We've been asked by a navy's mine warfare trials group for an unmanned minehunting vehicle, complete with the deck cradle it lives in and the davit that puts it over the side. It's a semi-submersible: the hull runs below the waves with only a mast showing, and it tows a sonar at whatever depth the search needs while the ship keeps clear of the mines. Four sets a year. It's premium equipment, so working every time counts before price, but four a year won't pay for big tooling.

The vehicle should make 16 knots with its back at least 2 m under, and run eight hours at full power. At that speed each control surface has to stand 7,900 N of lift. A wave over the mast mustn't drown the machinery. The sonar is theirs: 440 kg, 2.2 m long, 280 mm across, 300 V and 500 W, on 200 m of 16 mm armoured cable, and we may add fittings to its back. We need to haul that cable at 10 kN.

On the ship we get a bay 7 m along the side and 5 m deep. The deck is steel, we may weld to it, and the deck inboard is clear during a launch. Stowed, nothing may stand above 5.2 m, and the whole set must stay under 16 tonnes. Rate the davit for a 6,600 kg vehicle, because a heavier one will follow, plus half as much again for the ship's motion. It must hang the vehicle's centreline at least 1.2 m outside the base's edge. Nobody climbs on the vehicle to hook it on, and anyone standing beside the davit must be able to stop it. The ship supplies 24 V DC and hydraulic oil at 315 bar, 190 l/min. Everything lives in salt water or spray.

---

**What the brief loads**

The hard cases are a 6,600 kg vehicle at 1.5 g on the davit at full reach, 7,900 N on each plane, 10 kN on the tow cable, and eight hours of power under water.

**Design decisions**

1. **Power below the surface: a diesel that breathes through the mast.**
   - Batteries lose. A 275 kW drive for 8 h needs 2,200 kWh, which is about 15 t at 0.15 kWh/kg.
   - Two 375 l cells hold about 630 kg of fuel. At 0.23 kg/kWh the engine burns 63 kg/h, so they last about 10 h. Each takes in sea water as fuel is burnt, so the trim holds.
   - A 3:1 gearbox gives 1,000 rpm and 2.6 kN·m. The 620 mm pitch then advances 10.3 m/s, against 8.2 m/s at 16 knots.
   - With the axis 3.4 m deep, the exhaust leaves under 2.9 m of water. That is 29 kPa plus about 2 of friction, against the engine's 35.

2. **A hull that four a year can pay for: rolled aluminium plate.**
   - A laminate hull needs moulds. Laser-cut 5052 plate, rolled in halves and welded, needs none. Only the ends are spun.
   - The hull is 1,220 mm across, in three sections. Engine and electronics sit in dry ends. The winch and fuel bays flood freely.
   - Each joint has 24 M12 bolts, two dowels, and a gasket inside a metal stop ring.

3. **A mast too tall to stow upright: it folds.**
   - Fixed, it would reach 7.0 m above the deck (2.13 + 0.97 + 3.94), against 5.2 allowed. It hinges aft and lies forward in a fork.
   - An 80/40 mm cylinder at 200 bar pulls 75 kN on a lever of at least 185 mm, so 14 kN·m. The mast's estimated 150 kg at 1.9 m asks 2.8. Drag at 16 knots has still to be worked out.
   - Engine air crosses the hinge through a hollow trunnion. A float shuts a butterfly valve in the mast head when water rises.

4. **Holding depth without pitching: four planes.**
   - Tail planes alone must tilt the hull to change depth. A pair at each end can lift it level.
   - The lift acts 85 mm ahead of the stock and asks 0.67 kN·m. A 40 mm cylinder on a 130 mm tiller gives about 2.2 at 25° of helm.
   - The 60 mm stainless stock sees about 128 MPa at its outer bush. A 50 mm one would see 220, above the steel's yield of about 205.

5. **The sonar's cable: a winch inside the vehicle.**
   - A fixed cable could not change depth. On a 450 mm barrel, seven nested layers of 18 turns hold about 217 m.
   - The drive's 4.5 kN·m on a 338 mm outer radius pulls 13 kN. A level wind lays the cable.
   - Docked, the sonar sits between four horns, and a spring-shot bolt holds its probe.

6. **Reaching over the side: a tower that leans and a jib that luffs.**
   - Leaning 38° alone hangs the falls 1.09 m outside the base, short of 1.2. Luffing the jib 20° brings 1.44 m and keeps the head 2.9 m above the deck.
   - 6,600 kg at 4.75 m from the pivot is 307 kN·m. With the davit's own weight I estimate 355, or 530 at 1.5 g. Two 160/70 mm rams at 315 bar pull 512 kN each on 563 mm: 577 kN·m.
   - Two 100 mm luff rams at 250 bar push 392 kN on at least 1.24 m: 487 kN·m, against an estimated 226, or 339 at 1.5 g.

7. **Keeping the vehicle straight on the ropes: two falls.**
   - One fall would let it turn and pitch. Each drum's 24 kN·m on 370 mm holds 65 kN, and 3,700 kg at 1.5 g asks 54.
   - The ropes are 20 mm fibre, light enough for an empty socket to draw off the drum.

8. **Hooking on without a man aboard: probes and funnels.**
   - Each rope ends in a probe that drops through a funnel in the vehicle's back. A toggle turns under the lug by radio.
   - On return, a 50 mm pin on the cradle enters a 200 mm funnel beside the keel from up to 90 mm off.

9. **Oil, wires and stopping.**
   - The ship's oil drives the davit. The gearbox pump drives the vehicle's hydraulics at 200 bar.
   - Cables and hoses pass the bulkheads in sealed transits and loop at the moving joints.
   - Five stop buttons lie in one loop: one on each cradle leg and one behind the drums. Opening it shuts the davit's valves and sets the drum brakes.

**How it is made**

- Base, cradle, tower and jib: S355 plate and box section, cut, bent and welded. The swing rams' lugs are bored in line after welding.
- Davit hinge and ram pins: 42CrMo4, turned. Main hinges run in greased bronze bushes.
- Planes, mast flare and mast head: sand-cast A356, hollow round cores. At 16 planes a year a pattern is affordable and a die is not.
- Propeller: sand-cast bronze. Tow drum and plane stocks: stainless 316, because they work wet.
- Bought: engine, gearbox, cylinders, winch drives, ropes, fuel cells, valves, sensors and seals.

**Order of assembly and service**

1. Weld the soles to the deck, then build base and cradle on them. Fit drums and drives.
2. Build the middle section: keel, foam, fuel cells, winch, exhaust elbow.
3. Fit shaft and plane gear in the stern, then slide in the engine on its bed. Fit plane gear and the electronics shelf in the bow.
4. Bring the sections together on their dowels and bolt them through the side openings.
5. Fit mast, bow bar, hatches and panels, then the sonar.
6. Set the vehicle in its cradle, then fit tower, jib, rams and falls.
7. For service, seven hatches open the dry ends and ten panels the wet bays. An engine comes out by parting the aft joint.

**Check against the brief**

- Bay 7 × 5 m: met, 6.0 × 4.2 m stowed. To free the mast, the tower leans about 2.1 m inboard of the base, over the clear deck.
- Height 5.2 m: met, 4.6 m.
- Mass 16 t: open. The estimate is 15.2 t (6.6 allowed for the vehicle, 8.6 for cradle and davit), without the heavier drum drives asked for below. The program's 13.6 is an earlier, lower figure. To be weighed.
- 16 knots: to be tested. 7,900 N a plane: not shown. At the stock's first pin hole up to 2.4 kN·m meets about 10 cm³, or 240 MPa: the pins must be thinned or that joint worked out, then load-tested.
- Eight hours: about 10 by calculation, to be tested.
- Back 2 m under: met, 2.7 m over the spine and 2.1 m over the mast's brackets. Exhaust margin is only 4 kPa, or 0.4 m of water: depth-keeping in waves has to be worked out, or an engine rated for more chosen.
- Wave over the mast: valve fitted, closing time to be tested.
- Sonar and 200 m of cable: met, with 600 W at 300 V and room for 217 m. Haul 10 kN: met, 13 kN. The barrel bends the first layer to 29 cable diameters, while the bellmouth keeps 40: the trials group must say whether their cable bears 29, or the barrel must grow.
- Reach 1.2 m: met, 1.44 m.
- 6,600 kg rating: missed as a general rating. The rams carry it at rest, but the falls are rated at 3,700 and 3,300 kg, so the load's centre must lie within 24 mm aft of their middle. Balanced like this vehicle, it would put 4,450 kg on the aft fall. Before the davit is released, each fall must be rated for the whole 6,600 kg, so that the centre may lie anywhere between them: at 1.5 g that is 97 kN on 370 mm, which asks drum drives of 36 kN·m instead of 24. Drum barrels, ropes, sheave pins and jib head have to be worked out for that pull, and the heavier drives eat into the 0.8 t left under 16.
- This vehicle, at an estimated 5,360 kg, puts 3,620 on that fall and keeps only about 170 kg of buoyancy in reserve. Both margins rest on that estimate: before release it must be weighed and floated, and lightened or given more foam if short.
- 1.5 g: met by the luff rams and drums, as long as each fall stays inside its rating. Not shown for the swing rams: 577 kN·m against an estimated 530 leaves 9%, before friction and pipe losses. These must be worked out, and larger rams fitted if needed. The structure is to be tested with a proof load: the swing ram lugs reach an estimated 300 MPa, close for S355. With a vehicle hanging on them that is too close: before the davit is released they must be cut from S690 plate, whose yield is 2.3 times that stress, and their welds to the S355 base have to be worked out and qualified. Neither the stronger falls nor these lugs are in the model yet: it still has the 24 kN·m drum drives, with the drum barrels, ropes, sheave pins and jib head that go with them, and lugs of S355.
- Nobody aboard: not shown. The lifting funnels catch a probe only about 70 mm off, so a way to steer it in a seaway has to be worked out and tested.
- Stops, ship's 24 V and oil: met, with five buttons, 24 V gear, and 160 of the 190 l/min for both drums at full speed. At the same 250 bar and speed, drives of 36 kN·m would ask 240, so they must be held to about three quarters of that speed.
- Salt water and spray: stainless steel, bronze, painted steel and aluminium, with zinc anodes. Life to be tested.
- Working every time: not shown, repeated runs to follow.
- Cost: not costed.

design.py (build123d, millimetres) builds the pieces and their assembly, and ends with product, the parts list, where each made piece names the folder of its shop programs. Its other words: bodies: what moves as one, the first standing still; joins: how the copies of a body hold; joints: a tree, each at 0 in the pose drawn; stops: copies that meet at the end of a range; loops: pins that close a linkage; couples: gears, screws, belts and cables; cables: drawn only; order: each copy with the way it comes from, and how far; show: about six seconds of the product at work; stands: false if it is held, hung or bolted down; mounted: what a wall, door or bench holds; yearly: how many are made in a year; spec: the ratings, loads, sizes and flows of such a product; drives: what moves each axis; tools: tool points with their payload. Part 1 of 8:

FILE: design.py
"""Semi-submersible minehunting vehicle, stowed on its deck cradle under its launching davit."""

import math
from contextlib import contextmanager
from functools import cache

from build123d import *


# ---------------------------------------------------------------- stock plate, threads, fits
T3, T5, T6, T8, T10, T13, T16, T19, T38 = 3.04, 4.76, 6.35, 7.94, 9.53, 12.7, 15.88, 19.05, 38.1
THIN_WALL = 3.175  # of the light tubes
RUBBER_T, SQUEEZED = 4, 3.2  # gaskets of 40 Shore, as cut and as drawn down
COARSE = {3: 0.5, 4: 0.7, 6: 1, 8: 1.25, 10: 1.5, 12: 1.75, 16: 2, 20: 2.5, 24: 3}
CLEAR = {3: 3.2, 4: 4.5, 6: 6.6, 8: 9, 10: 11, 12: 13.5, 16: 17.5, 20: 22, 24: 26}
HEX_HEAD = {8: (13, 5.3), 10: (16, 6.4), 12: (18, 7.5), 16: (24, 10), 20: (30, 12.5), 24: (36, 15)}  # ISO 4017: across flats, height
BUTTON_HEAD = {8: (14, 4.4), 10: (17.5, 5.5)}  # ISO 7380: diameter, height
# Every screw is set in thread-locking sealant, which also closes the tapped holes that pass through the hull.
RUN = 0.08  # a running fit, taken off the shaft
WET_RUN = 0.45  # a running fit in wet laminate, which swells by 0.15
REGISTER, MILLED_REGISTER = 0.04, 0.14  # the play of a spigot that centres a flange: in a bored hole, and in one too wide for the boring head
SPOT = 1.5  # the depth of a seat that is faced after welding
TIGHT = 0.09  # a press fit, added to a bush outside and inside, since its bore closes by as much
CUT_PLAY = 0.5  # added to a laser-cut hole that a pin lies in, for the cut and the welding jig
BOND = 0.2  # the primer under a poured piece
WELD_GAP = 0.4  # round a boss or tube that is welded into a cut hole

# ---------------------------------------------------------------- base; x from the davit's middle, z from the deck
DAVIT_X = 140
BEAM_W, BEAM_H, BEAM_WALL = 152.4, 127, T8
BEAM_Z, DECK = T19 + BEAM_H / 2, T19 + BEAM_H  # the beams lie on sole plates
BASE_X, CRADLE_Y = 1895, 1275
FRONT_Y, REAR_Y = -CRADLE_Y - BEAM_W, 2300
ARM_X = 850  # rams, columns and jib legs all lie in these two planes
SKID_W = 304.8
SKID_IN, SKID_OUT = ARM_X - SKID_W / 2, ARM_X + SKID_W / 2
SILL_LENGTH = BASE_X - BEAM_W - SKID_OUT
DECK_BOLTS, SIDE_BOLT_PITCH, END_BOLT_PITCH, SIDE_BOLT_X, FLANGE_W = 9, 290, 230, 30, 80
SIDE_BOLT_Y = [(k - DECK_BOLTS // 2) * SIDE_BOLT_PITCH for k in range(DECK_BOLTS)]
END_BOLT_X = [(k - DECK_BOLTS // 2) * END_BOLT_PITCH for k in range(DECK_BOLTS)]
TORSION_BOX, TORSION_BOX_Y = (508, 254), 300
SKID_LENGTH, CLEVIS_TAIL, SKID_RIB_LENGTH = REAR_Y - FRONT_Y - 2 * BEAM_W, 380, 400
DECK_BOLT, BOLT_SLEEVE_D, BOLT_SLEEVE_H = 16, 25.4, BEAM_H + 6
SILL_RIB_X = [side * (35 + 32 * k) for side in (-1, 1) for k in range(5)]
SILL_RIB_H, SILL_GUSSET_X = 84, (1180, 1720)
PIPE_D, PIPE_WALL, PIPE_LENGTH, PIPE_Z = 33.7, 4.5, 1360, (36, 92)  # seamless pipe EN 10216
POST, POST_H, POST_X, POST_RIB_Y, PIPE_CLAMP_X = 69.85, 175, 373, 25, (-630, 0, 630)
TRUNK_D, TRUNK_LENGTH, TRUNK_AT, TRUNK_SADDLE_Y = 273.05, 1400, (-1190, 320), 450

# ---------------------------------------------------------------- cradle stations; x from a station's middle
STATION_X, STATION_W = 1505, 270
STATION_IN = STATION_W - 2 * T13
LEG_FOOT, SLEEVE_FROM, SLEEVE_TO = 1150, (990, 660), (790, 1040)
U_SIDE = [(500, 900), (480, 560), (350, 430)]
STATION_HALF = [(900, 230), (975, DECK), (LEG_FOOT, DECK), (LEG_FOOT, 260), (1040, 640), SLEEVE_FROM, SLEEVE_TO, (600, 1060, 60), *[(*p, 60) for p in U_SIDE]]
SLEEVE_FACE, SLEEVE_OUT, SLEEVE_CHEEK = 185, 50, 50
SLEEVE_RIB, SLEEVE_RIB_AT = (44, 14), (195, 275, 355)
ARM_PIN, ARM_PIN_D, ARM_PIN_LENGTH = (720, 980), 44.45, 600
ARM_LEAN, ARM_TAIL, ARM_TOP, ARM_SECTION = 38, 170, 1440, (139.7, 177.8)
PROP_D, PROP_LEAN, PROP_X = 50.8, 20, 35
RECESS_Y, RECESS_LENGTH, RUNG_AT = 1000, 610, (190, 330, 470)
TOE_W, TOE_H, TOE_REACH, TOE_RIBS, TOE_PITCH = 324, 115, 75, 8, 40
SERVICE_LOOPS = {"outer": [(760, 900), (800, 290, 110)], "inner": [(570, 930), (550, 370, 110)]}
CLIP_AT, COVER_PLATE, GUARD_STRAP_X = (0.2, 0.6), (110, 150), (-450, -60, 480)  # the clips, as parts of a leg's length
PAD_ANGLES, PAD_W, PAD_T, PAD_INBOARD = (-68, -56), 200, 10, 75
SHOE_Y, SHOE_W, SHOE_RIB_X = (215, 485), 330, 75
GUSSET, SHOE_GUSSET_Y = (100, 55), 400
DOCKING_PIN_D, DOCKING_PLAY, DOCKING_AT = 50, 4, (1200, 340)  # behind the keel and aft of the fore saddles, a pin leads the vehicle in from 90 off, and keeps it from surging
DOCKING_FUNNEL_D, DOCKING_MOUTH_D, DOCKING_CONE_H, DOCKING_FUNNEL_H = 212, 200, 105, 135
DOCKING_FUNNEL_Z, DOCKING_LUG_Z, DOCKING_LUG_LENGTH, DOCKING_FLOOR_X = 1365, 1475, 340, 130
DOCKING_ARM, DOCKING_ARM_Y, DOCKING_ARM_TOP, DOCKING_PILOT_D = (127, 101.6), 490, 1340, 30
ROPE_SLOT, ROPE_SLOT_Z, HOSE_WAY = (130, 390), 600, (435, 555, 290)  # in the drum shield
TRAY_Z, SHIELD_Y, SHIELD_TOP = 35, 2175, 1150
STOP_HOLE_D, LEG_STOP_AT, SHIELD_STOP_Z = 22.5, 155, 1090  # a stop button stands 800 high on each cradle leg, and one behind the drums

# ---------------------------------------------------------------- davit; points are (y, z)
PIVOT, RAM_FOOT, RAM_HEAD = (1800, 1250), (-1345, 310), (1950, 500)
JIB_PIN, LUFF_HEAD, LUFF_FOOT = (1900, 3930), (600, 3690), (900, 2520)
SWING_OUT, SWING_IN, LUFF, PLUMB = -38, 45, 20, 20.1  # out is over the ship's side, toward -y; at PLUMB the falls hang over the hull
PIN_D, BUSH_D, BUSH_LENGTH, BUSH_LIP, BOSS_D = 80, 95, 60, 1.5, 177.8
CLEVIS_GAP, COLUMN_W, PEDESTAL_GAP, SHIM_D, SHIM_PLAY = 82, 170, 260, 140, 0.5
CLEVIS_T, CLEVIS_EYE, CLEVIS_LOCK = T38, (80, 115, 100), 180  # the eye reaches so far behind, ahead of and above its pin; the locking bolt lies behind it, away from the ram's pull of 256 kN a plate
RAM_GAP = COLUMN_W - 2 * CLEVIS_T
HINGE_ROOM = BUSH_LIP + T6 + SHIM_PLAY  # at each side of a main hinge
JIB_GAP = COLUMN_W + 2 * HINGE_ROOM
COLUMN_T = T19
COLUMN_IN = COLUMN_W - 2 * COLUMN_T
PEDESTAL = [(1060, DECK), (2290, DECK), (1950, 1420, 140), (1660, 1420, 140), (1060, 900, 60)]
PEDESTAL_WINDOW = [(1400, 380, 60), (2050, 380, 60), (1940, 1000, 100), (1700, 1020, 100), (1400, 900, 100)]
RIB_FOOT, RIB_LEAN, RIB_LENGTH, RIB_KNEE, RIB_WAYS, RIB_WAY_X, RIB_WAY_D = (2136, 25), 10, 1320, 950, (630, 685, 740), 55, 44  # a rib braces each pedestal plate fore and aft
COLUMN = [(1850, 390, 100), (2075, 390, 100), (2060, 1250), (1990, 1900), (1990, 3300), (2045, 4065, 125), (1790, 4065, 125), (1590, 3500), (1590, 3060), (800, 2600, 80), (800, 2440, 80), (1590, 1500), (1560, 1200)]
COLUMN_WALL_Y, COLUMN_WALL_Z = (1640, 1965), (1400, 3500)
BELLY_PLATES, BELLY_LENGTH = ((1320, 2870, 30), (1290, 1900, -50)), 560  # middle and slope
TORQUE_TUBE_D, TORQUE_TUBE_Z, HEAD_BEAM, HEAD_BEAM_AT = 228.6, 1720, (203.2, 254), (1780, 3607)
TOWER_WEB_Z, TOWER_WEB_W, STIFFENER_X = (1700, 3850), 1480, 400
JIB_TIP, JIB_CROTCH, JIB_KNEE, JIB_ROOT, JIB_TAIL = -990, -790, -205, 540, 2230
JIB_TOP = [(JIB_TIP - 1.7, 4420), (JIB_KNEE, 4345), (JIB_ROOT, 4225), (1420, 4180), (JIB_TAIL, 4050)]  # inner faces of the skins
JIB_BOTTOM = [(JIB_TIP, 4260), (JIB_KNEE, 4115), (JIB_ROOT, 3800), (1560, 3770)]
JIB_OUTER = [(JIB_TIP + 3.1, 250), (JIB_KNEE, 700), (JIB_ROOT, ARM_X + JIB_GAP / 2), (JIB_TAIL, ARM_X + JIB_GAP / 2)]  # inner faces of the webs, (y, x)
JIB_INNER = [(JIB_CROTCH, 140), (JIB_KNEE, 460), (JIB_ROOT, ARM_X - JIB_GAP / 2), (JIB_TAIL, ARM_X - JIB_GAP / 2)]
JIB_BEND, JIB_LIP, ROOT_GAPS = 20, 22, {"outer": 0.45, "inner": 0.7}
JIB_SPAN = 2 * (ARM_X - JIB_GAP / 2 - T10)
DIAPHRAGM_Y, DIAPHRAGM_H = (LUFF_HEAD[0], 880), 330  # over the luff lugs
LAMP_BEAM, LAMP_BEAM_AT, JIB_BEAM, JIB_BEAM_AT = (203.2, 152.4), (665, 3886), (254, 203.2), (1227, 3905)
LAMP_STRIP, LAMP_STRIP_AT = (950, 50), (-210, -20)
HORN = [(10, 0), (85, 0, 55), (85, 215, 160), (135, 330)]  # outside, (radius, length)
HORN_COLLAR_AT = 110
LAMP_STEMS, LAMP_FOOT_D = {"Lamp stem": 182, "Tall lamp stem": 362}, 25.4
LAMPS = [(-520, 600, 12, 20), (-190, 590, 0, 42), (130, 600, 10, -4), (430, 600, 8, 20)]  # x, y, yaw, dip
REAR_LAMPS = [(-420, 740, 180, 35), (-85, 740, 180, 35), (250, 740, 180, 35)]
SHEAVE_D, SHEAVE_W, SHEAVE_GAP, SHEAVE_PIN_D, SHEAVE_BUSH_D, ROPE_D = 260, 52, 56, 50, 62, 20
SHEAVE_R = SHEAVE_D / 2 - 10  # to the middle of the rope
GROOVE_R, GROOVE_DEPTH, GROOVE_FLARE, GROOVE_LIP = ROPE_D / 2 + 1, 1.5 * ROPE_D, 45, 4  # the flare takes a fleet angle of 20 degrees
SHEAVE_RIM = SHEAVE_R - GROOVE_R + GROOVE_DEPTH
HEAD_SHEAVE, HEAD_SHEAVE_X, GUIDE_SHEAVE = (-1155, 4415), 195, (2150, 4440)
HEAD_GUSSET_Z = (4285, 4385)
GUARD_D, GUARD_LENGTH, GUARD_R, HEAD_GUARD, GUIDE_GUARD = 16, 90, SHEAVE_RIM + 12, 115, 45  # the angles at which the rope guards stand
PROBE_D, PROBE_STEM_D, PROBE_SHOULDER, PROBE_LENGTH, TOGGLE, TOGGLE_Z, TOGGLE_PIN_D = 70, 56, 135, 305, (110, 30, 24), -225, 18  # the latching socket at the end of a fall
JIB_PLUGS = [(235, -860), (250, -760), (330, -715)]
DRUM_AT, DRUM_X, DRUM_W, DRUM_FLANGE_D, DRUM_BARREL_D, DRUM_COIL_D = (1720, 700), 262, 308, 800, 560, 720
CHEEK_X, TIE_Y, GUARD_BEAM, GUARD_BEAM_Z, GUARD_BEAM_LENGTH = 560, 1212, (101.6, 152.4), 381, 1250
DRUM_BOSS_LENGTH = 60

# Winch drives: fixed flange, its bolt circle, hub flange, its bolt circle, hub, spindle, motor, motor length, hub length, bolt size, bolts
DECK_DRIVE = dict(flange=460, fixed_pcd=425, hub_flange=380, hub_pcd=340, hub=290, spindle=230, motor=200, motor_length=90, hub_length=220, bolt=16, bolts=8, reach=CHEEK_X + T19 - DRUM_X - DRUM_W / 2 - T19)
TOW_DRIVE = dict(flange=350, fixed_pcd=320, hub_flange=280, hub_pcd=250, hub=210, spindle=160, motor=150, motor_length=130, hub_length=180, bolt=12, bolts=8, reach=115)
DRIVE_FLANGE_T = 25

# Pins: diameter, grip, keeper, bolt
PINS = {"Clevis pin": (PIN_D, CLEVIS_GAP + 2 * T19, "Large keeper", 20),
        "Ram pin": (PIN_D, COLUMN_W, "Large keeper", 20), "Jib pin": (PIN_D, JIB_GAP + 2 * (T10 + T16), "Large keeper", 20),
        "Pivot pin": (PIN_D, PEDESTAL_GAP + 2 * T19, "Large keeper", 20), "Sheave pin": (SHEAVE_PIN_D, SHEAVE_GAP + 2 * T16, "Keeper", 16), "Mast ram pin": (40, 62 + 2 * T19, "Small keeper", 12)}
KEEPERS = {"Large keeper": (110, T13, 20), "Keeper": (70, T10, 16), "Small keeper": (56, T5, 12)}  # diameter, thickness, bolt
KEEPER_BOLTS = {"Large keeper": "Large keeper bolt", "Keeper": "Holding-down bolt", "Small keeper": "Small keeper bolt"}
PIN_FLOAT = 0.3
PIN_LOCK, PIN_HEAD_RIM, PIN_HEAD_T, LOCKED_FROM = 16, 30, 12, 50  # from that diameter on, an M12 bolt through its head keeps a pin from turning
NIPPLE, NIPPLE_TAP, GREASE_D, DRUM_GREASE_Z = 8, 10, 5, -20

# ---------------------------------------------------------------- hull; x along it, z from its axis, angles up from the starboard side
HULL_Z, HULL_R = 2130, 610
BARREL_T, SKIN_T, FRAME_T = T10, T6, T13
BARREL_R, FRAME_R = HULL_R - BARREL_T, HULL_R - SKIN_T
FRAME_IN = FRAME_R - FRAME_T
HALVES = {-1: (-78, 90), 1: (90, 282)}  # barrels and frames are rolled in two, with seams under the spine and a little to starboard of the keel's middle
CONE_X, AFT_JOINT, MID_X, BOW_JOINT, BAND_X, DOME_X, NOSE_X = -1815, -545, 517, 1757, 2292, 2517, 2812
JOINT_STACK = T3 + T13  # stop ring and bulkhead
RING_BORE, JOINT_PCD, JOINT_BOLTS, STOP_RING_BORE, JOINT_DOWEL = 1040, 1110, 24, 1086, (16, 60)
TAIL_X = -2855
CONE = [(80, TAIL_X), (228, TAIL_X, 40), (520, -2283, 2550), (HULL_R, -1896, 690), (HULL_R, CONE_X)]  # outside, (radius, x)
NOSE_BAND = [(480, DOME_X), (598, DOME_X, 20), (HULL_R, 2450, 300), (HULL_R, BAND_X + 4)]
DOME_R, DOME_FLAT, DOME_SLOPE, SONAR_WINDOW_D, SONAR_PCD = 392, 212, 14.6, 300, 350
DUCT_X = (-3115, -2855)
DUCT = [(470, DUCT_X[0]), (512, DUCT_X[0], 20), (555, -2950, 500), (555, DUCT_X[1] + T19)]
DUCT_BORE, GUARD_BARS, GUARD_END = 940, 16, -2195
GUARD_PAD, DUCT_SEAMS, DUCT_SEAM_H = (76, 56), 8, 5
SCREW_PITCH, SCREW_EDGE, LAND = 100, 30, 62
HATCH_W, HATCH_CORNER, HATCH_T = 380, 80, T10
HATCH_SPANS = {"short": 68, "long": 92}
HATCHES = [("short", -1607, 34), ("long", -1200, 22), ("long", -797, 22), ("short", -1607, 146), ("short", -1200, 164), ("long", -797, 158), ("short", 2030, 146)]  # kind, middle
SEAM_TOP, SEAM_LOW, SEAM_SIDE, SEAM = 45, -72, 3.5, 0.25
WINCH_SKIN_X, FUEL_SKIN_X, NOTCH_X, NARROW_X = (AFT_JOINT + 4, 500), (534, 1720), 903, 1422
PANEL_GAP = 4
TRANSIT_D, TRANSIT_Z, TRANSIT_WAYS, TRANSIT_PITCH, TRANSIT_WAY_D = 150, 440, 8, 50, 22
HOSE_TRANSIT_AT, ROOM_SENSOR_AT, DEPTH_SENSOR_AT, LEAK_PROBE_X = (-240, 330), (-120, 170), (0, 250), 2150  # one sensor reads the engine room's suction, the other the sea in the fuel bay
SERVICES, SERVICE_X, SERVICE_PITCH, SERVICE_ANGLE = ["Service coupling"] * 3 + ["Service socket", "Isolator switch"], -1750, 80, 188  # for the deck: oil in, oil out, cooling water, charge and data, stop
EXHAUST_R, EXHAUST_ANGLE, EXHAUST_BORE, EXHAUST_D, EXHAUST_BEND_R, EXHAUST_VALVE_LENGTH = 385, 124, 150, 168, 152, 90  # it leaves on the port side of the spine
EXHAUST_AT = (-EXHAUST_R * math.cos(math.radians(EXHAUST_ANGLE)), EXHAUST_R * math.sin(math.radians(EXHAUST_ANGLE)))
EXHAUST_FACE = AFT_JOINT + JOINT_STACK + EXHAUST_VALVE_LENGTH
EXHAUST_OUTLET = (EXHAUST_FACE + EXHAUST_BEND_R + 12, EXHAUST_ANGLE)
SEA_COCK_AT, SEA_COCK_D = (-235, -10), 50
FLOOD_HOLE_X, FLOOD_HOLE_D, VENT, VENT_D = (-120, 10, 380, 900, 1080, 1260), 80, (140, 80), 60  # the winch and fuel bays flood freely
SPINE_W, SPINE_TOP, SPINE_SLOT, SPINE_X, SPINE_STEP, PIN_WAY_D = 340, 720, 200, (-2106, 1665), 400, 50
SPINE_FOOT = math.sqrt(HULL_R ** 2 - (SPINE_W / 2 - T6) ** 2)
SPLICE_X, ANODE_X, ANODE, LIFT_X = (-320, -130, 280, 790), -1600, (420, 45, 40), (DAVIT_X - HEAD_SHEAVE_X, DAVIT_X + HEAD_SHEAVE_X)
LIFT_LUG_W, LIFT_LUG_Z, LIFT_BORE, FUNNEL_H, TOGGLE_WAY = 170, 625, PROBE_STEM_D + 6, 55, 130
SPINE_WELL = (-508, 460, 75.5, 104.5)  # in the well the skin is cut away, and the lifting webs stand on the frame
ANODE_BOLT_X, SPLICE_Z = (-165, -55, 55, 165), 650
KEEL_W, KEEL_BOTTOM = 360, -1020
KEEL_PLAN = [(-1470, 12), (-1080, KEEL_W / 2, 1400), (1780, KEEL_W / 2, 520), (2000, 24)]  # outside, (x, y)
KEEL_FLOOR_X, KEEL_FLOOR, KEEL_COVER, KEEL_COVER_D = (-330, 130, 700, 1500), (101.6, 50.8), (379, -800), 140
KEEL_RAKE, TOW_X, TOW_SLOT, TOW_LEAD = 85, -500, (-508, -445, -101, -79), 11  # the tow cable runs from its drum through that slot in the frame to the sonar's centre of mass
BELL_R, BELL_X, BELL_W, BELL_TOP, BELL_RIM, BELL_WALL = 312, (-835, -365), 250, -660, 43, 35  # the bellmouth bends the cable to 40 diameters
BELL_THROAT, BELL_THROAT_Z, BELL_FLARE_R, BELL_PLAY = 36, -790, 400, 30  # throat and funnel hold the rising sonar within 2 degrees of the keel's line
BELL_FLANGE_T = 22
DOCK_X, DOCK_LATCH, DOCK_LATCH_Y, DOCK_LATCH_FOOT = -150, (90, 225, 80), 52, (150, 140, 12)
DOCK_PIN_D, DOCK_PIN_Z, DOCK_STROKE, DOCK_LATCH_SCREWS = 25, 40, 75, [(x, y) for x in (-62, 62) for y in (-55, 55)]
DOCKING_THROAT_D, DOCK_LATCH_Z = DOCKING_PIN_D + DOCKING_PLAY, KEEL_BOTTOM + DOCKING_FUNNEL_H
FAIRING_X, FAIRING_Z, FAIRING_H = (-788, -240), (-998, -655), 42
BALLAST_X, BALLAST_T, BALLAST_SLABS, BALLAST_BOLT_X, MAT_T = (1180, 1900), 76.2, 4, (1420, 1700), 3
TRIM_Z, TRIM_STEP = -510, (2412, -270)  # keel ballast, nose trim and foam float the vehicle level, and share its weight between the falls
BALLAST = [(BALLAST_X[0], 165, 20), (1725, 165, 200), (BALLAST_X[1], 60, 20)]
BOW_BAR_D, BOW_BAR_Y, STANCHION_X = 57.15, -300, (1340, 1450)
BOW_BAR = [(1290, 740), (2840, 740, 190), (2840, -40, 190), (2820, -200)]
BOW_TAB_BOLTS = ((2808, -250), (2786, -315))
REST_X, REST, REST_CHEEK_Y, REST_RIB_X = 1395, (127, 228.6), 114.3, 55

# ---------------------------------------------------------------- planes; z outward from the hull's axis
PLANE_X, PLANE_ANGLE, PLANE_TURN = (-1612, 1958), -50, 25
PLANE_ROOT, PLANE_TIP = (631, -184, 240, 88), (1300, -170, 92, 30)  # radius, trailing edge, leading edge, thickness
PLANE_SEAM_X, PLANE_SEAM = -40, (8, 2)  # a groove along the span
PLANE_HOLLOW, PLANE_RIB_W, PLANE_DRAIN_D = [(PLANE_ROOT[0], -145, 205, 68), (1230, -85, 78, 16)], 84, 14  # it floods, and drains at the tip
PLANE_BOSS_D, PLANE_BOSS_PCD, PLANE_BOSS_SCREWS = 360, 270, 12
STOCK_D, STOCK_END, STOCK_PIN_D, STOCK_PIN_Z, STOCK_PIN_LENGTH = 60, 170, 20, (700, 738, 776), 75
HOUSING_D, HOUSING_Z, HOUSING_PCD, STOCK_BUSH_D, STOCK_BUSH_LENGTH = 127, (470, 624), 104, 70, 50
STOCK_FRAME_Z, STOCK_FRAME, STOCK_WEB_X, STOCK_WEB_TOP, LIMBER_D = 480, (200, 320), 82, -135, 40
TILLER, TILLER_Z, TILLER_HUB_D, SERVO_LENGTH, SERVO_EYE_W, SERVO_PIN_D = 130, (369, 438), 100, 400, 30, 25  # both eyes of a servo lie in forks
SERVO_Z = TILLER_PIN_Z = sum(TILLER_Z) / 2
SERVO_FORK_X, SERVO_WEB_Y, SLEEVE_D, PLATE_PIN = (-45, 35), 40, 76, (12, 40)

# ---------------------------------------------------------------- propeller shaft; z forward from its after end
SHAFT_X, SHAFT_LENGTH = -3110, 694
SEAT_D, JOURNAL_D, COLLAR_D, BEARING = 65, 75, 78, (70, 110, 50)
SEAT_TIGHT, CONE_D, COVER_T, COVER_SEAL = 0.06, 90, 18, (90, 110, 10)  # propeller and coupling hub are shrunk on, and keyed as well
HUB_LENGTH, COLLAR_Z, STERN_FLANGE_D = 180, (445, 460), 300
BEARING_END = COLLAR_Z[1] + BEARING[2]
KEY, KEY_DEPTH = (18, 11, 160), 7  # DIN 6885 A 18 x 11 x 160
KEY_Z = (HUB_LENGTH / 2, (BEARING_END + SHAFT_LENGTH) / 2)
COUPLING_D, COUPLING_PCD, COVER_PCD = 190, 160, 138
COUPLING_PILOT_D, COUPLING_PILOT_H = 114, 5  # a spigot on the hub and one on the gearbox centre the coupling
COUPLING_FACE = SHAFT_LENGTH - COUPLING_PILOT_H
PROPELLER_D, PROPELLER_PITCH, BLADES, BLADE_EDGE, PROPELLER_HUB_D = 920, 620, 5, 5, 150
HUB_FACE_D, HUB_STEP, PULLER_D, PULLER_PCD = 112, 6, 8, 128  # the studs of a puller pass through the hub
BLADE_ROWS = [(52, 150, 30), (170, 250, 26), (280, 320, 18), (380, 300, 12), (440, 200, 9), (PROPELLER_D / 2, 80, 8)]  # radius, chord, thickness

# ---------------------------------------------------------------- engine room, winch bay, fuel bay, bow
FLYWHEEL_X, ENGINE_SIZE = -1680, (1040, 816, 770)  # a 5.9 l marine six, from the flywheel housing's face to the belt drive
ENGINE_X, ENGINE_NOSE, ENGINE_TOP, GEARBOX_X, GEARBOX_TOP = (FLYWHEEL_X + 90, FLYWHEEL_X + 930), FLYWHEEL_X + ENGINE_SIZE[0], 440, FLYWHEEL_X - 450, 260
TURBO_D, TURBO_Z, ALTERNATOR_AT, AFTERCOOLER_X, EXHAUST_OUTLET_X = 230, 130, (-260, 130), -1470, -860
SAE3_SPIGOT, SAE3_PCD, SAE3_D = 409.6, 428.6, 451  # SAE J617 No. 3 flywheel housing
BED_X, BED_Y, BED_Z, BED_BOLT_Y, BED_BOLT_X = (GEARBOX_X, -590), 455, STOCK_WEB_TOP + T19, 425, (-1690, -1560, -1060, -800)  # the bed reaches aft over the planes' gear
BED_TOP, BED_SLOT, BEARER_X, KNEE_X = BED_Z + T19, 215, (CONE_X + 25, BED_X[1]), (-1400, -1000, -620)
MOUNTS, MOUNT_H, ENGINE_FOOT_T = [(x, side * 295) for x in (-1630, -930) for side in (-1, 1)], 90, 25
TANK_AT, VALVES_AT, ACCUMULATOR_AT, BILGE_AT = (-1930, 318), (-1840, -320), (-2045, -320), [(-660, -300), (-660, 300)]  # the hydraulics stand beside the gearbox, clear of the engine
TANK, VALVE_BLOCK = (380, 200, 330), (220, 150, 180)
COOLER_X, COOLER_D, COOLER_LENGTH, COOLER_Z, COOLER_PORT_X, COOLER_SCREWS = -1965, 90, 300, 50, 80, [(x, y) for x in (-135, 135) for y in (-42, 42)]  # on top of the gearbox
CHARGE_GUARD, CHARGE_GUARD_AT = (110, 130, 55), (-400, 60)  # on the bulkhead, by the alternator
STRUM, STRUM_ANGLE, LEAK = (110, 70, 35), 4, (50, 30, 20)
PUMP_BOLT_Y = 73  # SAE J744 B, two bolts
TOW_AT, TOW_W, TOW_FLANGE_D, TOW_BARREL_D, TOW_COIL_D, TOW_CABLE_D = (0, 30), 300, 760, 450, 660, 16
TOW_BARREL_T, TOW_FLANGE_T, TOW_PILOT = T19, T16, (50, 10)  # 14 kN on every layer build 140 MPa in the barrel and in the flanges' roots
TOW_SEAT = TOW_W / 2 + TOW_FLANGE_T - SPOT  # both flanges are bored in line and faced after welding
TOW_CHEEK_Y = TOW_SEAT + TOW_DRIVE["reach"] - T19
TOW_BASE_Z, TOW_FLOOR_X, TOW_BOLT_Y = -400, (-225, 250), (-215, 215)
TOW_STUB_PCD, TOW_BEARING_PCD, LEVEL_WIND_AT, LEVEL_TRAVEL = 120, 205, (-295, -315), 130
TOW_FRAME_X, WINCH_ANODE_AT, HAND_HOLE_D = (-345, 290), (-40, -330), 100
ANCHOR, ANCHOR_R, ANCHOR_ANGLE, ENTRY_ANGLES, CORES_D = (110, 60, 40), 160, -80, (-200, -140), 12  # the cable comes in through a slot in the barrel, and its armour ends in the anchor
CELL_R, CELL_TOP, CELL_LENGTH, CELL_BOLTS, CELL_SADDLE_X = 515, 260, 1170, [(y, z) for y in (90, 330) for z in (-230, 200)], 1570  # the saddle stands over the fore cradle pads
CROWN_FOAM_END, CABLE_WAY, SIDE_FOAM, SIDE_FOAM_Y, SIDE_FOAM_POCKET = 1490, (80, 360), (740, 355), 345, (340, 300, 460)
BED_FOAM_TOP, BED_FOAM_GUTTER, PAD_LAND = 120, 55, -53
SHELF_Z, SHELF_X, SHELF_Y, SHELF_BOLT_Y, SHELF_BOLT_X = -100, (1795, 2590), 490, 470, (1840, 2220)
SHELF_TOP = SHELF_Z + T10
BATTERY, BATTERY_AT = (520, 240, 220), [(2080, -320), (2080, 320)]
TERMINAL_X, TERMINAL_H, STRAP_X, STRAP_STUD_Y, STRAP_STUD, CHOCK_W, CHOCK_REACH = 200, 18, 90, 132, 250, 15, 60
COMPUTER, COMPUTER_AT, INERTIAL, INERTIAL_AT = (220, 300, 200), (2470, 0), (160, 160, 140), (2470, 320)
CONVERTER, CONVERTER_AT, CONVERTER_PLUGS = (170, 200, 150), (2465, -310), [(x, y) for x in (-40, 40) for y in (-50, 50)]  # plus, minus, tow cable, computer
BOX, BOX_WALL, BOX_FLOOR, BOX_LID, BOX_AT = (160, 240, 80), 4, 14, 6, [(1900, 0), (2075, 0), (2250, 0)]
BOARD, BOARD_T, BOARD_HOLES, BOARD_Z = (110, 170), 1.6, [(x, y) for x in (-49, 49) for y in (-79, 0, 79)], 22
LID_SCREWS = [(x, y) for x in (-72, 72) for y in (-112, 112)]
DECK_VALVES, DECK_VALVES_X, DECK_BOX_X, DECK_SHELF = (320, 200, 180), -320, {"Valve driver board": -60, "Power board": 140}, (1000, 300)
SONAR_Z, SONAR_R, SONAR_X, DOCK_PAD_X = -1166, 140, (-1640, 520), (-1000, 100)

# ---------------------------------------------------------------- mast; x along it from its hinge, z across its chord
MAST_HINGE, MAST_TILT = (-1250, 965), 5
MAST_CHORD, MAST_THICK, MAST_WALL, MAST_END = 370, 220, T6, 3070
FOOT_END, NOSE_RATIO = 190, 0.36
FOOT = [(FOOT_END, MAST_CHORD / 2), (-MAST_CHORD / 2, MAST_CHORD / 2, 175), (-MAST_CHORD / 2, -MAST_CHORD / 2, 175), (FOOT_END, -MAST_CHORD / 2)]
FOOT_BOSS_D, AIR_D, AIR_BORE, AIR_BUSH_D, AIR_ANGLE, AIR_PIPE_D, AIR_PCD, TRUNNION_PCD = 203.2, 140, 124, 155, 118, 139.7, 200, 115
BRACKET_Y = SPINE_W / 2
MAST_SEAT_Y, MAST_FLOAT, MAST_SHIM_W = BRACKET_Y + T19 - SPOT, 0.5, 18  # brackets and bosses are bored in line and faced after welding, and shims leave that float at each side
PILOT_STEP, PILOT_LENGTH, LEAD_IN = 2, 20, (1.6, 5)  # the O-rings pass the brackets freely, and enter the bushes up a slope of 18 degrees
CRANK, MAST_RAM_FOOT, MAST_FORK = (-212, -198), (-380, 668), 62
BRACKET = [(-1812, 586), (-1060, 586), (-1078, 1262, 30), (-1255, 1278, 20), (-1275, 1262), (-1385, 1268, 10), (-1640, 698, 20), (-1812, 690, 20)]
BRACKET_WINDOWS = [[(-1362, 1232, 6), (-1290, 1180, 6), (-1440, 975, 6)], [(-1545, 700, 8), (-1385, 905, 8), (-1300, 790, 8), (-1500, 700, 8)], [(-1430, 700, 5), (-1170, 790, 8), (-1170, 700, 8)]]
SWITCH_AT = (-1125, 1205)
BRACKET_ROD, WHIP_FOOT_LENGTH = [(-1470, 705), (-1150, 812)], 190
FLARE_LENGTH, HEAD_LENGTH, HEAD_FOOT = 275, 447, (20, 530, 300)
FLARE = [(0, 0, MAST_CHORD, MAST_THICK), (130, 1, 420, 243), (FLARE_LENGTH, *HEAD_FOOT)]  # x, middle, chord, thickness
HEAD = [(0, *HEAD_FOOT), (HEAD_LENGTH, 14, 500, 276)]
HEAD_DECK = MAST_END + FLARE_LENGTH + T13
HEAD_SEAT = HEAD_DECK + SQUEEZED
HEAD_TOP = HEAD_SEAT + HEAD_LENGTH
DRAFT = 0.02  # of sand castings, a little over one degree
CAST_WALL, HEAD_RIM, HEAD_RIM_T, HEAD_SCREWS = 8, 28, 10, 8
STAY_D, STAY = 50.8, [(110, 436), (2600, 634, 500), (2815, 552)]
HOOP_D, HOOP_AT, HOOP_R, HOOP_ANGLES, HOOP_LEGS = 38.1, (2960, 722), 385, (168, 5), (115, 352)
REFLECTOR_ON, REFLECTOR_R, REFLECTOR_TURN, STRUT_D, STRUT_SLOPE = 103, 176, -48, 25.4, 8
ANTENNA_POSTS, CLEAT_X, WHIP_AT, WHIP_LEAN, WHIP_LENGTH = (2015, 3180), (1860, 2050, 2250, 2440), 2170, 13, 540
BEACON_Z, CAMERA_Z = 0, -140
# Snorkel valve
RISER_Z, BEND_SPAN, BEND_X, SNORKEL_D, SNORKEL_BORE = 150, 203.2, 3610, 114.3, 108
DISC_AT, FLOAT_PIVOT, FLOAT_PIN, FLOAT_SWING = (3580, RISER_Z - BEND_SPAN), (3500, RISER_Z - BEND_SPAN), 110, 26
FLOAT_AT, LEVER_Y, CRANK_Y, VALVE_POST_Y, SPINDLE_D = (-45, 82), 82, 92, 99, 12.7

# Hydraulic cylinders: bore, outside, rod, pin, eye, barrel's start, eye widths, barrel's end, ends as drawn, stroke left (in, out)
RAMS = {
    "Swing ram": dict(bore=160, d=194, rod=70, pin=PIN_D, eye=140, neck=CLEVIS_EYE[1] + 20, widths=(RAM_GAP - 2, COLUMN_IN - 2 * T16 - 2), end=2380, band=1100, length=math.dist(RAM_FOOT, RAM_HEAD), stroke=(-575, 460)),
    "Luff ram": dict(bore=100, d=125, rod=70, pin=PIN_D, eye=130, neck=104, widths=(CLEVIS_GAP - 2, COLUMN_IN - 2), end=690, band=180, length=math.dist(LUFF_HEAD, LUFF_FOOT), stroke=(-10, 460)),
    "Mast ram": dict(bore=80, d=95, rod=40, pin=PINS["Mast ram pin"][0], eye=76, neck=61, widths=(60, 60), end=600, band=560, length=None, stroke=(-400, 8)),
    "Plane servo": dict(bore=40, d=54, rod=20, pin=SERVO_PIN_D, eye=50, neck=40, widths=(SERVO_EYE_W, SERVO_EYE_W), end=270, band=240, length=SERVO_LENGTH, stroke=(-58, 58)),
}

UP, DOWN, FORE, AFT, PORT, STBD = (0, 0, 1), (0, 0, -1), (1, 0, 0), (-1, 0, 0), (0, 1, 0), (0, -1, 0)
SIDES = (-1, 1)
BELOW, ABOVE = (Align.CENTER, Align.CENTER, Align.MAX), (Align.CENTER, Align.CENTER, Align.MIN)


# ================================================================ sketches and features
def polar(r, angle, centre=(0, 0)):
    return centre[0] + r * math.cos(math.radians(angle)), centre[1] + r * math.sin(math.radians(angle))


def heading(a, b):
    return math.degrees(math.atan2(b[1] - a[1], b[0] - a[0]))


def turned_by(point, angle, centre=(0, 0)):
    return polar(math.hypot(*point), heading((0, 0), point) + angle, centre)


def circle_of(pcd, count, start=0):
    return [polar(pcd / 2, start + 360 * k / count) for k in range(count)]


def rect(w, h, r=0, centre=(0, 0)):
    return [(centre[0] + u * w / 2, centre[1] + v * h / 2, r) for u, v in ((-1, -1), (1, -1), (1, 1), (-1, 1))]


def span(u0, u1, v0, v1, r=0):
    return rect(u1 - u0, v1 - v0, r, ((u0 + u1) / 2, (v0 + v1) / 2))


def meet(p, a, q, b):
    """Where the line through p at the angle a crosses the line through q at the angle b."""
    return polar(math.dist(p, q) * math.sin(math.radians(b - heading(p, q))) / math.sin(math.radians(b - a)), a, p)


def both_sides(half):
    return half + [(-p[0], *p[1:]) for p in reversed(half)]


def sized(points, d):
    return [(u, v, d) for u, v in points]


def along(line, u):
    """The height of a polyline at u."""
    a, b = next(((a, b) for a, b in zip(line, line[1:]) if u <= b[0]), line[-2:])
    return a[1] + (b[1] - a[1]) * (u - a[0]) / (b[0] - a[0])


def turn_at(a, b, c):
    return (heading(b, c) - heading(a, b) + 180) % 360 - 180


def corner(a, b, c):
    """Start, middle and end of the arc that rounds the corner b = (u, v, radius)."""
    turn, r = turn_at(a, b, c), b[2] if len(b) > 2 else 0
    back = r * math.tan(math.radians(abs(turn) / 2))
    inward = heading(a, b) + turn / 2 + math.copysign(90, turn)
    return polar(-back, heading(a, b), b), polar(math.hypot(r, back) - r, inward, b), polar(back, heading(b, c), b)


def edges_of(points, closed=False):
    """Lines through points (u, v), with an arc at each (u, v, radius)."""
    n = len(points)
    arcs = [corner(points[k - 1], p, points[(k + 1) % n]) if closed or 0 < k < n - 1 else (p[:2],) * 3 for k, p in enumerate(points)]
    edges = []
    for k, arc in enumerate(arcs):
        if math.dist(arc[0], arc[2]) > 1e-4:
            edges.append(Edge.make_three_point_arc(*arc))
        if (closed or k < n - 1) and math.dist(arc[2], arcs[(k + 1) % n][0]) > 1e-4:
            edges.append(Edge.make_line(arc[2], arcs[(k + 1) % n][0]))
    return edges


def pierced(rim, plane, holes, windows):
    inner = [Wire.make_circle(d / 2, Plane((u, v, 0))) for u, v, d in holes] + [Wire(edges_of(w, True)) for w in windows]
    face = Face(rim, inner)
    return (face if face.normal_at().Z > 0 else -face).moved(plane.location)


def outline(points, plane=Plane.XY, holes=(), windows=()):
    """A sketch with round holes (u, v, diameter) and windows."""
    return pierced(Wire(edges_of(points, True)), plane, holes, windows)


def disc(d, bore=0, plane=Plane.XY, holes=(), windows=()):
    return pierced(Wire.make_circle(d / 2), plane, [*holes, *[(0, 0, bore)] * bool(bore)], windows)


def oval(x, middle, chord, thick, less=0):
    """A section of the mast, or its inside: four arcs."""
    a, b, nose = chord / 2 - less, thick / 2 - less, NOSE_RATIO * thick - less
    flank_r = ((a - nose) ** 2 + b * b - nose * nose) / (2 * (b - nose))
    u, v = polar(nose, heading((0, b - flank_r), (a - nose, 0)), (a - nose, 0))
    arcs = [((u, -v), (a, 0), (u, v)), ((u, v), (0, b), (-u, v)), ((-u, v), (-a, 0), (-u, -v)), ((-u, -v), (0, -b), (u, -v))]
    return pierced(Wire([Edge.make_three_point_arc(*arc) for arc in arcs]), Plane((x, 0, middle), x_dir=UP, z_dir=FORE), (), ())


def beside(path, t):
    """The path that runs t to the left of a path."""
    out = []
    for k, p in enumerate(path):
        turn = turn_at(path[k - 1], p, path[k + 1]) if 0 < k < len(path) - 1 else 0
        way = heading(path[k - 1], p) + turn / 2 if k else heading(p, path[1])
        r = p[2] - t * math.copysign(1, turn) if len(p) > 2 and turn else 0
        out.append((*polar(t / math.cos(math.radians(turn / 2)), way + 90, p), r))
    return out


def wall(path, t, plane=Plane.XY):
    """The section of a sheet that lies t thick to the left of a path (to the right, if t is negative)."""
    return outline(path + beside(path, t)[::-1], plane)


def with_bends(path, t, radius):
    """A path whose corners have the brake's inside radius, for a sheet to its left."""
    return [(*p[:2], radius + abs(t) * (turn_at(path[k - 1], p, path[k + 1]) * t > 0)) if 0 < k < len(path) - 1 else p for k, p in enumerate(path)]


def slab(face, t, mode=Mode.ADD):
    """Extrudes a sketch evenly to both sides."""
    extrude(face.moved(Location(face.normal_at() * -t / 2)), t, mode=mode)


def fold(path, t, low, high, plane):
    """A brake-bent sheet along a path (u, v) on a plane, between the edges low and high, each (u, distance from the plane)."""
    path = with_bends(path, t, JIB_BEND)
    arcs = [(path[0],) * 3, *[corner(*path[k:k + 3]) for k in range(len(path) - 2)], (path[-1],) * 3]
    for k, (a, b) in enumerate(zip(path, path[1:])):
        start, length = arcs[k][2], math.dist(arcs[k][2][:2], arcs[k + 1][0][:2])
        rims = [[((u - a[0]) / (b[0] - a[0]) * length, w) for u, w in [(a[0], along(e, a[0])), *[p for p in e if a[0] < p[0] < b[0]], (b[0], along(e, b[0]))]] for e in (low, high)]
        flat = plane.location * Pos(*start[:2]) * Rot(0, 0, heading(a, b)) * Plane.XZ.location
        extrude(outline(rims[0] + rims[1][::-1], Plane(flat)), -t)
        if k:
            extrude(wall([arcs[k][0], a, start], t, plane.offset(along(low, a[0]))), along(high, a[0]) - along(low, a[0]))


def box_section(w, h, t):
    return outline(rect(w, h, 2 * t), Plane.YZ, windows=[rect(w - 2 * t, h - 2 * t, t)])


def tube_section(d, t=0):
    return disc(d, (d - 2 * t) * bool(t), Plane.YZ)


def sawn(section, length, start=0, end=0):
    """A length of stock along x from 0, its ends slanted by tan(angle) x z."""
    slab(section.moved(Pos(length / 2, 0, 0)), length + 600 * bool(start or end))
    for x, angle, keep in ((0, start, Keep.TOP), (length, end, Keep.BOTTOM)) if start or end else ():
        split(bisect_by=Plane((x, 0, 0), z_dir=(1, 0, -math.tan(math.radians(angle)))), keep=keep)


def bent(path, d, t, plane):
    """A tube bent along a path."""
    line = Wire(edges_of(path)).moved(plane.location)
    sweep(disc(d, d - 2 * t, Plane(line @ 0, z_dir=line % 0)), line)


def broken(points):
    """A turned contour (radius, z), with a chamfer at each (radius, z, size); it starts and ends on a face."""
    out = []
    for k, p in enumerate(points):
        ends = (points[k - 1] if k else None, points[k + 1] if k < len(points) - 1 else None)
        if len(p) < 3:
            out.append(p)
            continue
        for other in ends:
            out.append(polar(abs(p[2]), heading(p, other), p) if other else (p[0] - p[2], p[1]))
    return out


def turn(outside, inside=()):
    """Revolves a piece about z; both contours rise in z. A chamfer at the mouth of a bore is negative."""
    core = broken(inside) or [(0, outside[0][1]), (0, outside[-1][1])]
    revolve(outline(broken(outside) + core[::-1], Plane.XZ), Axis.Z)


def spin(path, t, gores=12):
    """Revolves a spun wall about x, gore by gore; the path is its outside, (radius, x)."""
    gore = Solid.revolve(wall(path, t * math.copysign(1, path[-1][1] - path[0][1]), Plane((0, 0, 0), x_dir=UP, z_dir=PORT)), 360 / gores, Axis.X)
    add([gore.moved(Rot(360 * k / gores, 0, 0)) for k in range(gores)])


def drill(places, d, depth):
    """Holes along -z of each place; they start a little above it, for curved faces."""
    with Locations(*[at * Pos(0, 0, 3) for at in places]):
        Cylinder(d / 2, depth + 3, align=BELOW, mode=Mode.SUBTRACT)


def tap(places, d, depth):
    """Blind tapped holes: the thread at its major diameter, the tap drill three pitches on, and its point."""
    r, floor = round(d - COARSE[d] + 0.01, 1) / 2, depth + 3 * COARSE[d]
    tool = Solid.revolve(outline([(0, 1), (d / 2, 1), (d / 2, -depth), (r, -depth), (r, -floor), (0, -floor - 0.6 * r)], Plane.XZ), 360, Axis.Z)
    with Locations(*places):
        add(tool, mode=Mode.SUBTRACT)


def blind(places, d, depth):
    """Holes along -z of each place that end in the drill's point."""
    with Locations(*places):
        add(Solid.revolve(outline([(0, 3), (d / 2, 3), (d / 2, -depth), (0, -depth - 0.3 * d)], Plane.XZ), 360, Axis.Z), mode=Mode.SUBTRACT)


def passage(at, thread, thread_depth, depth):
    """A tap drill's hole along -z that goes on past its thread."""
    blind([at], round(thread - COARSE[thread] + 0.01, 1), depth)
    drill([at], thread, thread_depth)


def pin_holes(at, d, lock=0, play=CUT_PLAY):
    """The hole for a pin, and the tapped one for its locking bolt, at that angle."""
    return [(*at, d + play), (*polar(d / 2 + PIN_LOCK, lock, at), 12)]


def spots(points, plane=Plane.XY):
    return [plane.location * Pos(u, v, 0) for u, v in points]


def facing(origin, way):
    return Plane(origin, z_dir=way).location


def on_hull(x, angle, r=HULL_R):
    """A place on the hull, z outward."""
    return Rot(90 - angle, 0, 0) * Pos(x, 0, r)


def arc_degrees(length, r=HULL_R):
    return math.degrees(length / r)


def shell(r, t, x0, x1, a0=-270, a1=90, radius=0):
    """Part of a rolled shell of outside radius r, with square-cut edges and rounded corners."""
    solid = Solid.revolve(outline(span(x0, x1, r - t, r), Plane.XZ).moved(Rot(90 - a1, 0, 0)), a1 - a0, Axis.X)
    return solid.fillet(radius, [e for e in solid.edges() if abs(e.length - t) < 1e-4]) if radius else solid


def window(x0, x1, a0, a1, inset=0, radius=40):
    """The tool that cuts a window into the hull's shells."""
    return shell(HULL_R + 30, 70, x0 + inset, x1 - inset, a0 + arc_degrees(inset), a1 - arc_degrees(inset), radius)

def port(x, angle, d, r=BARREL_R):
    """The tool that cuts a round opening, square to the plate, which is d wide at the radius r."""
    rims = [Wire([Edge.make_ellipse(d / 2, d / 2 * h / math.sqrt(r * r - d * d / 4), Plane((0, 0, h)))]) for h in (520, 660)]
    return Solid.make_loft(rims, ruled=True).moved(on_hull(x, angle, 0))


def screw_row(corners):
    """Screws (x, angle) at even steps round a closed row."""
    row = []
    for (x0, a0), (x1, a1) in zip(corners, corners[1:] + corners[:1]):
        steps = max(round(math.hypot(x1 - x0, math.radians(a1 - a0) * HULL_R) / SCREW_PITCH), 1)
        row += [(x0 + (x1 - x0) * k / steps, a0 + (a1 - a0) * k / steps) for k in range(steps)]
    return row


def row_round(x0, x1, a0, a1, edge=SCREW_EDGE):
    da = arc_degrees(edge)
    return screw_row([(x0 + edge, a0 + da), (x1 - edge, a0 + da), (x1 - edge, a1 - da), (x0 + edge, a1 - da)])


def feet(size):
    """The four fixing holes under a bought case."""
    return [p[:2] for p in rect(size[0] - 50, size[1] - 50)]


def moved_to(points, centre):
    return [(u + centre[0], v + centre[1]) for u, v in points]


# ================================================================ fasteners
@cache
def make_hex_bolt(d, length):
    flats, height = HEX_HEAD[d]
    with BuildPart() as p:
        extrude(outline(circle_of(flats / math.cos(math.pi / 6), 6)), height)
        Cylinder(d / 2, length, align=BELOW)
    return p.part


@cache
def make_button_screw(d, length):
    head, height = BUTTON_HEAD[d]
    with BuildPart() as p:
        turn([(d / 2, -length), (d / 2, 0), (head / 2, 0), (head / 2, 0.3 * height), (0.4 * d, height)])
    return p.part


@cache
def make_cap_screw(d, length):
    with BuildPart() as p:
        turn([(d / 2, -length), (d / 2, 0), (0.75 * d + 0.5, 0), (0.75 * d + 0.5, d, 0.1 * d)])
        extrude(outline(circle_of(0.9 * d, 6), Plane.XY.offset(d)), -0.55 * d, mode=Mode.SUBTRACT)
    return p.part


@cache
def make_stud(d, length):
    with BuildPart() as p:
        turn([(d / 2, -length, 0.6), (d / 2, 0)])
    return p.part


@cache
def make_nut(d, height):
    with BuildPart() as p:
        extrude(outline(circle_of(HEX_HEAD[d][0] / math.cos(math.pi / 6), 6), holes=[(0, 0, d)]), height)
    return p.part


def spring_pin(d, length):
    with BuildPart() as p:
        turn([(d / 2, 0, d / 10), (d / 2, length, d / 10)])
    return p.part


def shoulder_screw(d, length, thread, thread_length):
    """ISO 7379; z = 0 at the shoulder."""
    with BuildPart() as p:
        turn([(thread / 2, -thread_length), (thread / 2, 0), (d / 2 - 0.03, 0), (d / 2 - 0.03, length), (0.72 * d + 1, length), (0.72 * d + 1, length + 0.64 * d, 1)])
        extrude(outline(circle_of(0.55 * d, 6), Plane.XY.offset(length + 0.64 * d)), -0.4 * d, mode=Mode.SUBTRACT)
    return p.part


# ================================================================ pins, bushes, bosses, sheaves and cylinders that the joints share
def pin_contour(name):
    d, grip = PINS[name][:2]
    r, length = (d - RUN) / 2, grip + 2 * PIN_FLOAT
    head, t = (d / 2 + PIN_HEAD_RIM, PIN_HEAD_T) if d >= LOCKED_FROM else (0.6 * d, 0.15 * d)
    return [(r, 0, 1), (r, length), (head, length), (head, length + t, 1)]


def pin(name):
    """The alloy steel bar comes quenched and tempered."""
    d, _, _, bolt = PINS[name]
    with BuildPart() as p:
        turn(pin_contour(name))
        tap([Rot(180, 0, 0)], bolt, 2 * bolt)
        if d >= LOCKED_FROM:
            drill([Pos(d / 2 + PIN_LOCK, 0, pin_contour(name)[-1][1])], CLEAR[12], PIN_HEAD_T)
    return p.part


@cache
def make_clevis_pin():
    return pin("Clevis pin")


@cache
def make_ram_pin():
    return pin("Ram pin")


@cache
def make_jib_pin():
    return pin("Jib pin")


@cache
def make_pivot_pin():
    return pin("Pivot pin")


SHEAVE_GREASE_Z, SHEAVE_PIN_LENGTH = 54, pin_contour("Sheave pin")[-1][1]
SHEAVE_GREASE = Pos(0, 0, SHEAVE_PIN_LENGTH), NIPPLE, NIPPLE_TAP, SHEAVE_PIN_LENGTH - SHEAVE_GREASE_Z + 4


@cache
def make_sheave_pin():
    with BuildPart() as p:
        add(pin("Sheave pin"))
        passage(*SHEAVE_GREASE)
        drill([facing((0, SHEAVE_PIN_D / 2, SHEAVE_GREASE_Z), PORT)], GREASE_D, SHEAVE_PIN_D)
    return p.part


@cache
def make_grease_nipple():
    with BuildPart() as p:
        turn([(NIPPLE / 2, -6), (NIPPLE / 2, 0), (5.5, 0), (5.5, 4), (2.5, 4), (2.5, 7), (3.25, 8), (3.25, 11, 1)], [(1, -6), (1, 11)])
    return p.part


@cache
def make_mast_ram_pin():
    return pin("Mast ram pin")


def keeper(name):
    d, t, bolt = KEEPERS[name]
    with BuildPart() as p:
        extrude(disc(d, CLEAR[bolt]), t)
    return p.part


@cache
def make_large_keeper():
    return keeper("Large keeper")


@cache
def make_keeper():
    return keeper("Keeper")


@cache
def make_small_keeper():
    return keeper("Small keeper")


def bush_contours(bore, d, length, lip=0):
    """A bush that is pressed in along -z, down to its lip."""
    r = (d + TIGHT) / 2
    outside = [(r, -length, 1), (r, 0), (r + 8, 0), (r + 8, lip)] if lip else [(r, -length, 1), (r, 0, 0.5)]
    return outside, [((bore + TIGHT) / 2, -length, -0.5), ((bore + TIGHT) / 2, lip, -0.5)]


PIVOT_BUSH = bush_contours(PIN_D, BUSH_D, BUSH_LENGTH, BUSH_LIP)
SHEAVE_BUSH_LENGTH = SHEAVE_GAP - 0.6  # it stands out of the sheave, and runs on the cheeks
SHEAVE_BUSH = bush_contours(SHEAVE_PIN_D, SHEAVE_BUSH_D, SHEAVE_BUSH_LENGTH)


@cache
def make_pivot_bush():
    with BuildPart() as p:
        turn(*PIVOT_BUSH)
        drill([facing((BUSH_D / 2, 0, DRUM_GREASE_Z), FORE)], GREASE_D, (BUSH_D - PIN_D) / 2 + 2)
    return p.part


@cache
def make_sheave_bush():
    with BuildPart() as p:
        turn(*SHEAVE_BUSH)
    return p.part


def boss_contours(length):
    """A welded boss with a bush seat at each end."""
    half, r, seat = length / 2, BUSH_D / 2, BUSH_LENGTH + 2
    return [(BOSS_D / 2, -half, 2), (BOSS_D / 2, half, 2)], [(r, -half, -1), (r, seat - half), (r - 3, seat - half), (r - 3, half - seat), (r, half - seat), (r, half, -1)]


PIVOT_BOSS_LENGTH = PEDESTAL_GAP - 2 * HINGE_ROOM
BOSS_GREASE, DRUM_GREASE = [(facing((BOSS_D / 2, 0, z), FORE), NIPPLE, NIPPLE_TAP, (BOSS_D - PIN_D) / 2) for z in (0, DRUM_GREASE_Z)]
PIVOT_BOSS, JIB_BOSS = boss_contours(PIVOT_BOSS_LENGTH), boss_contours(COLUMN_W)


@cache
def make_pivot_boss():
    with BuildPart() as p:
        turn(*PIVOT_BOSS)
        passage(*BOSS_GREASE)
    return p.part


@cache
def make_jib_boss():
    with BuildPart() as p:
        turn(*JIB_BOSS)
        passage(*BOSS_GREASE)
    return p.part


@cache
def make_hinge_shim():  # its gauge is chosen at assembly, to take up what the weldments differ by
    with BuildPart() as p:
        slab(disc(SHIM_D, PIN_D + CUT_PLAY), T6)
    return p.part


SHEAVE = [(SHEAVE_RIM, -SHEAVE_W / 2, 1), (SHEAVE_RIM, SHEAVE_W / 2, 1)], [(SHEAVE_BUSH_D / 2, -SHEAVE_W / 2, -1), (SHEAVE_BUSH_D / 2, SHEAVE_W / 2, -1)]
GROOVE_APEX = SHEAVE_R - GROOVE_R / math.sin(math.radians(GROOVE_FLARE / 2))
GROOVE_HALF = (SHEAVE_RIM - GROOVE_APEX) * math.tan(math.radians(GROOVE_FLARE / 2))
SHEAVE_GROOVE = [(SHEAVE_RIM, SHEAVE_W / 2), (SHEAVE_RIM, GROOVE_HALF, GROOVE_LIP), (GROOVE_APEX, 0, GROOVE_R), (SHEAVE_RIM, -GROOVE_HALF, GROOVE_LIP), (SHEAVE_RIM, -SHEAVE_W / 2)]


@cache
def make_sheave():
    with BuildPart() as p:
        turn(*SHEAVE)
        revolve(outline([*SHEAVE_GROOVE, (SHEAVE_D, -SHEAVE_W / 2), (SHEAVE_D, SHEAVE_W / 2)], Plane.XZ), Axis.Z, mode=Mode.SUBTRACT)
    return p.part


def ram_sizes(name):
    """A cylinder's sizes, with the piston's length and its place as drawn."""
    c = RAMS[name]
    piston = c["rod"] / 2
    return c, piston, c["end"] - c["rod"] / 2 - c["stroke"][1] - piston


def ram_barrel(name):
    """Along x from the pin of its cap end, which lies along y."""
    c, piston, at = ram_sizes(name)
    r, eye, neck, end = c["d"] / 2, c["eye"] / 2, c["neck"], c["end"]
    with BuildPart() as p:
        revolve(outline([(neck, 0), (neck, r, 0.1 * r), (c["band"], r), (c["band"], 1.06 * r), (c["band"] + 0.3 * r, 1.06 * r), (c["band"] + 0.3 * r, r), (end, r, 0.1 * r), (end, 0)]), Axis.X)
        slab(outline([(-eye, -eye, eye), (0.2 * eye, -eye), (neck + 1, -0.6 * r), (neck + 1, 0.6 * r), (0.2 * eye, eye), (-eye, eye, eye)], Plane.XZ, [(0, 0, c["pin"])]), c["widths"][0])
        extrude(disc(c["bore"], plane=Plane.YZ.offset(at + c["stroke"][0])), c["stroke"][1] - c["stroke"][0] + piston, mode=Mode.SUBTRACT)
        extrude(disc(c["rod"] + 0.1, plane=Plane.YZ.offset(at)), end, mode=Mode.SUBTRACT)
    return p.part


def ram_rod(name):
    """In the barrel's frame, as drawn."""
    c, piston, at = ram_sizes(name)
    with BuildPart() as p:
        extrude(disc(c["bore"] - 0.1, plane=Plane.YZ.offset(at)), piston)
        extrude(disc(c["rod"], plane=Plane.YZ.offset(at)), c["length"] - at - c["pin"] / 2 - 2)
        slab(disc(c["eye"], c["pin"], Plane.XZ).moved(Pos(c["length"], 0, 0)), c["widths"][1])
    return p.part


@cache
def make_swing_ram_barrel():
    return ram_barrel("Swing ram")


@cache
def make_swing_ram_rod():
    return ram_rod("Swing ram")


@cache
def make_luff_ram_barrel():
    return ram_barrel("Luff ram")


@cache
def make_luff_ram_rod():
    return ram_rod("Luff ram")


# ================================================================ base
def beam(w, h, length, t=BEAM_WALL):
    """A box section along x, about its middle."""
    with BuildPart() as p:
        slab(box_section(w, h, t), length)
    return p.part


@cache
def make_side_sole():  # welded to the ship's deck
    with BuildPart() as p:
        extrude(outline(rect(2 * CRADLE_Y, BEAM_W), holes=[(y, SIDE_BOLT_X, DECK_BOLT) for y in SIDE_BOLT_Y]), T19)
    return p.part


@cache
def make_end_sole():  # welded to the ship's deck
    with BuildPart() as p:
        extrude(outline(span(-SKID_OUT, SKID_OUT, -FLANGE_W, BEAM_W), holes=[(x, -FLANGE_W / 2, DECK_BOLT) for x in END_BOLT_X]), T19)
    return p.part


@cache
def make_deck_flange():
    with BuildPart() as p:
        extrude(outline(span(-SKID_OUT, SKID_OUT, -FLANGE_W, 0), holes=[(x, -FLANGE_W / 2, CLEAR[DECK_BOLT] + 2.5) for x in END_BOLT_X]), T19)
    return p.part


@cache
def make_side_beam():
    with BuildPart() as p:
        slab(box_section(BEAM_W, BEAM_H, BEAM_WALL), 2 * CRADLE_Y)
        drill([Pos(y, SIDE_BOLT_X, BEAM_H / 2) for y in SIDE_BOLT_Y], BOLT_SLEEVE_D + 0.1, BEAM_H)
    return p.part


@cache
def make_end_beam():
    return beam(BEAM_W, BEAM_H, 2 * SKID_OUT)


@cache
def make_skid_beam():
    return beam(SKID_W, BEAM_H, SKID_LENGTH)


@cache
def make_skid_sole():  # welded to the ship's deck, and to the skid: it takes the davit's overturning load
    with BuildPart() as p:
        extrude(outline(rect(SKID_W, SKID_LENGTH)), T19)
    return p.part


@cache
def make_skid_rib():
    with BuildPart() as p:
        slab(outline(rect(SKID_RIB_LENGTH, BEAM_H - 2 * BEAM_WALL - 0.3), Plane.YZ), T19)
    return p.part


@cache
def make_bolt_sleeve():  # keeps a deck bolt from crushing the beam
    with BuildPart() as p:
        sawn(tube_section(BOLT_SLEEVE_D, THIN_WALL), BOLT_SLEEVE_H)
    return p.part
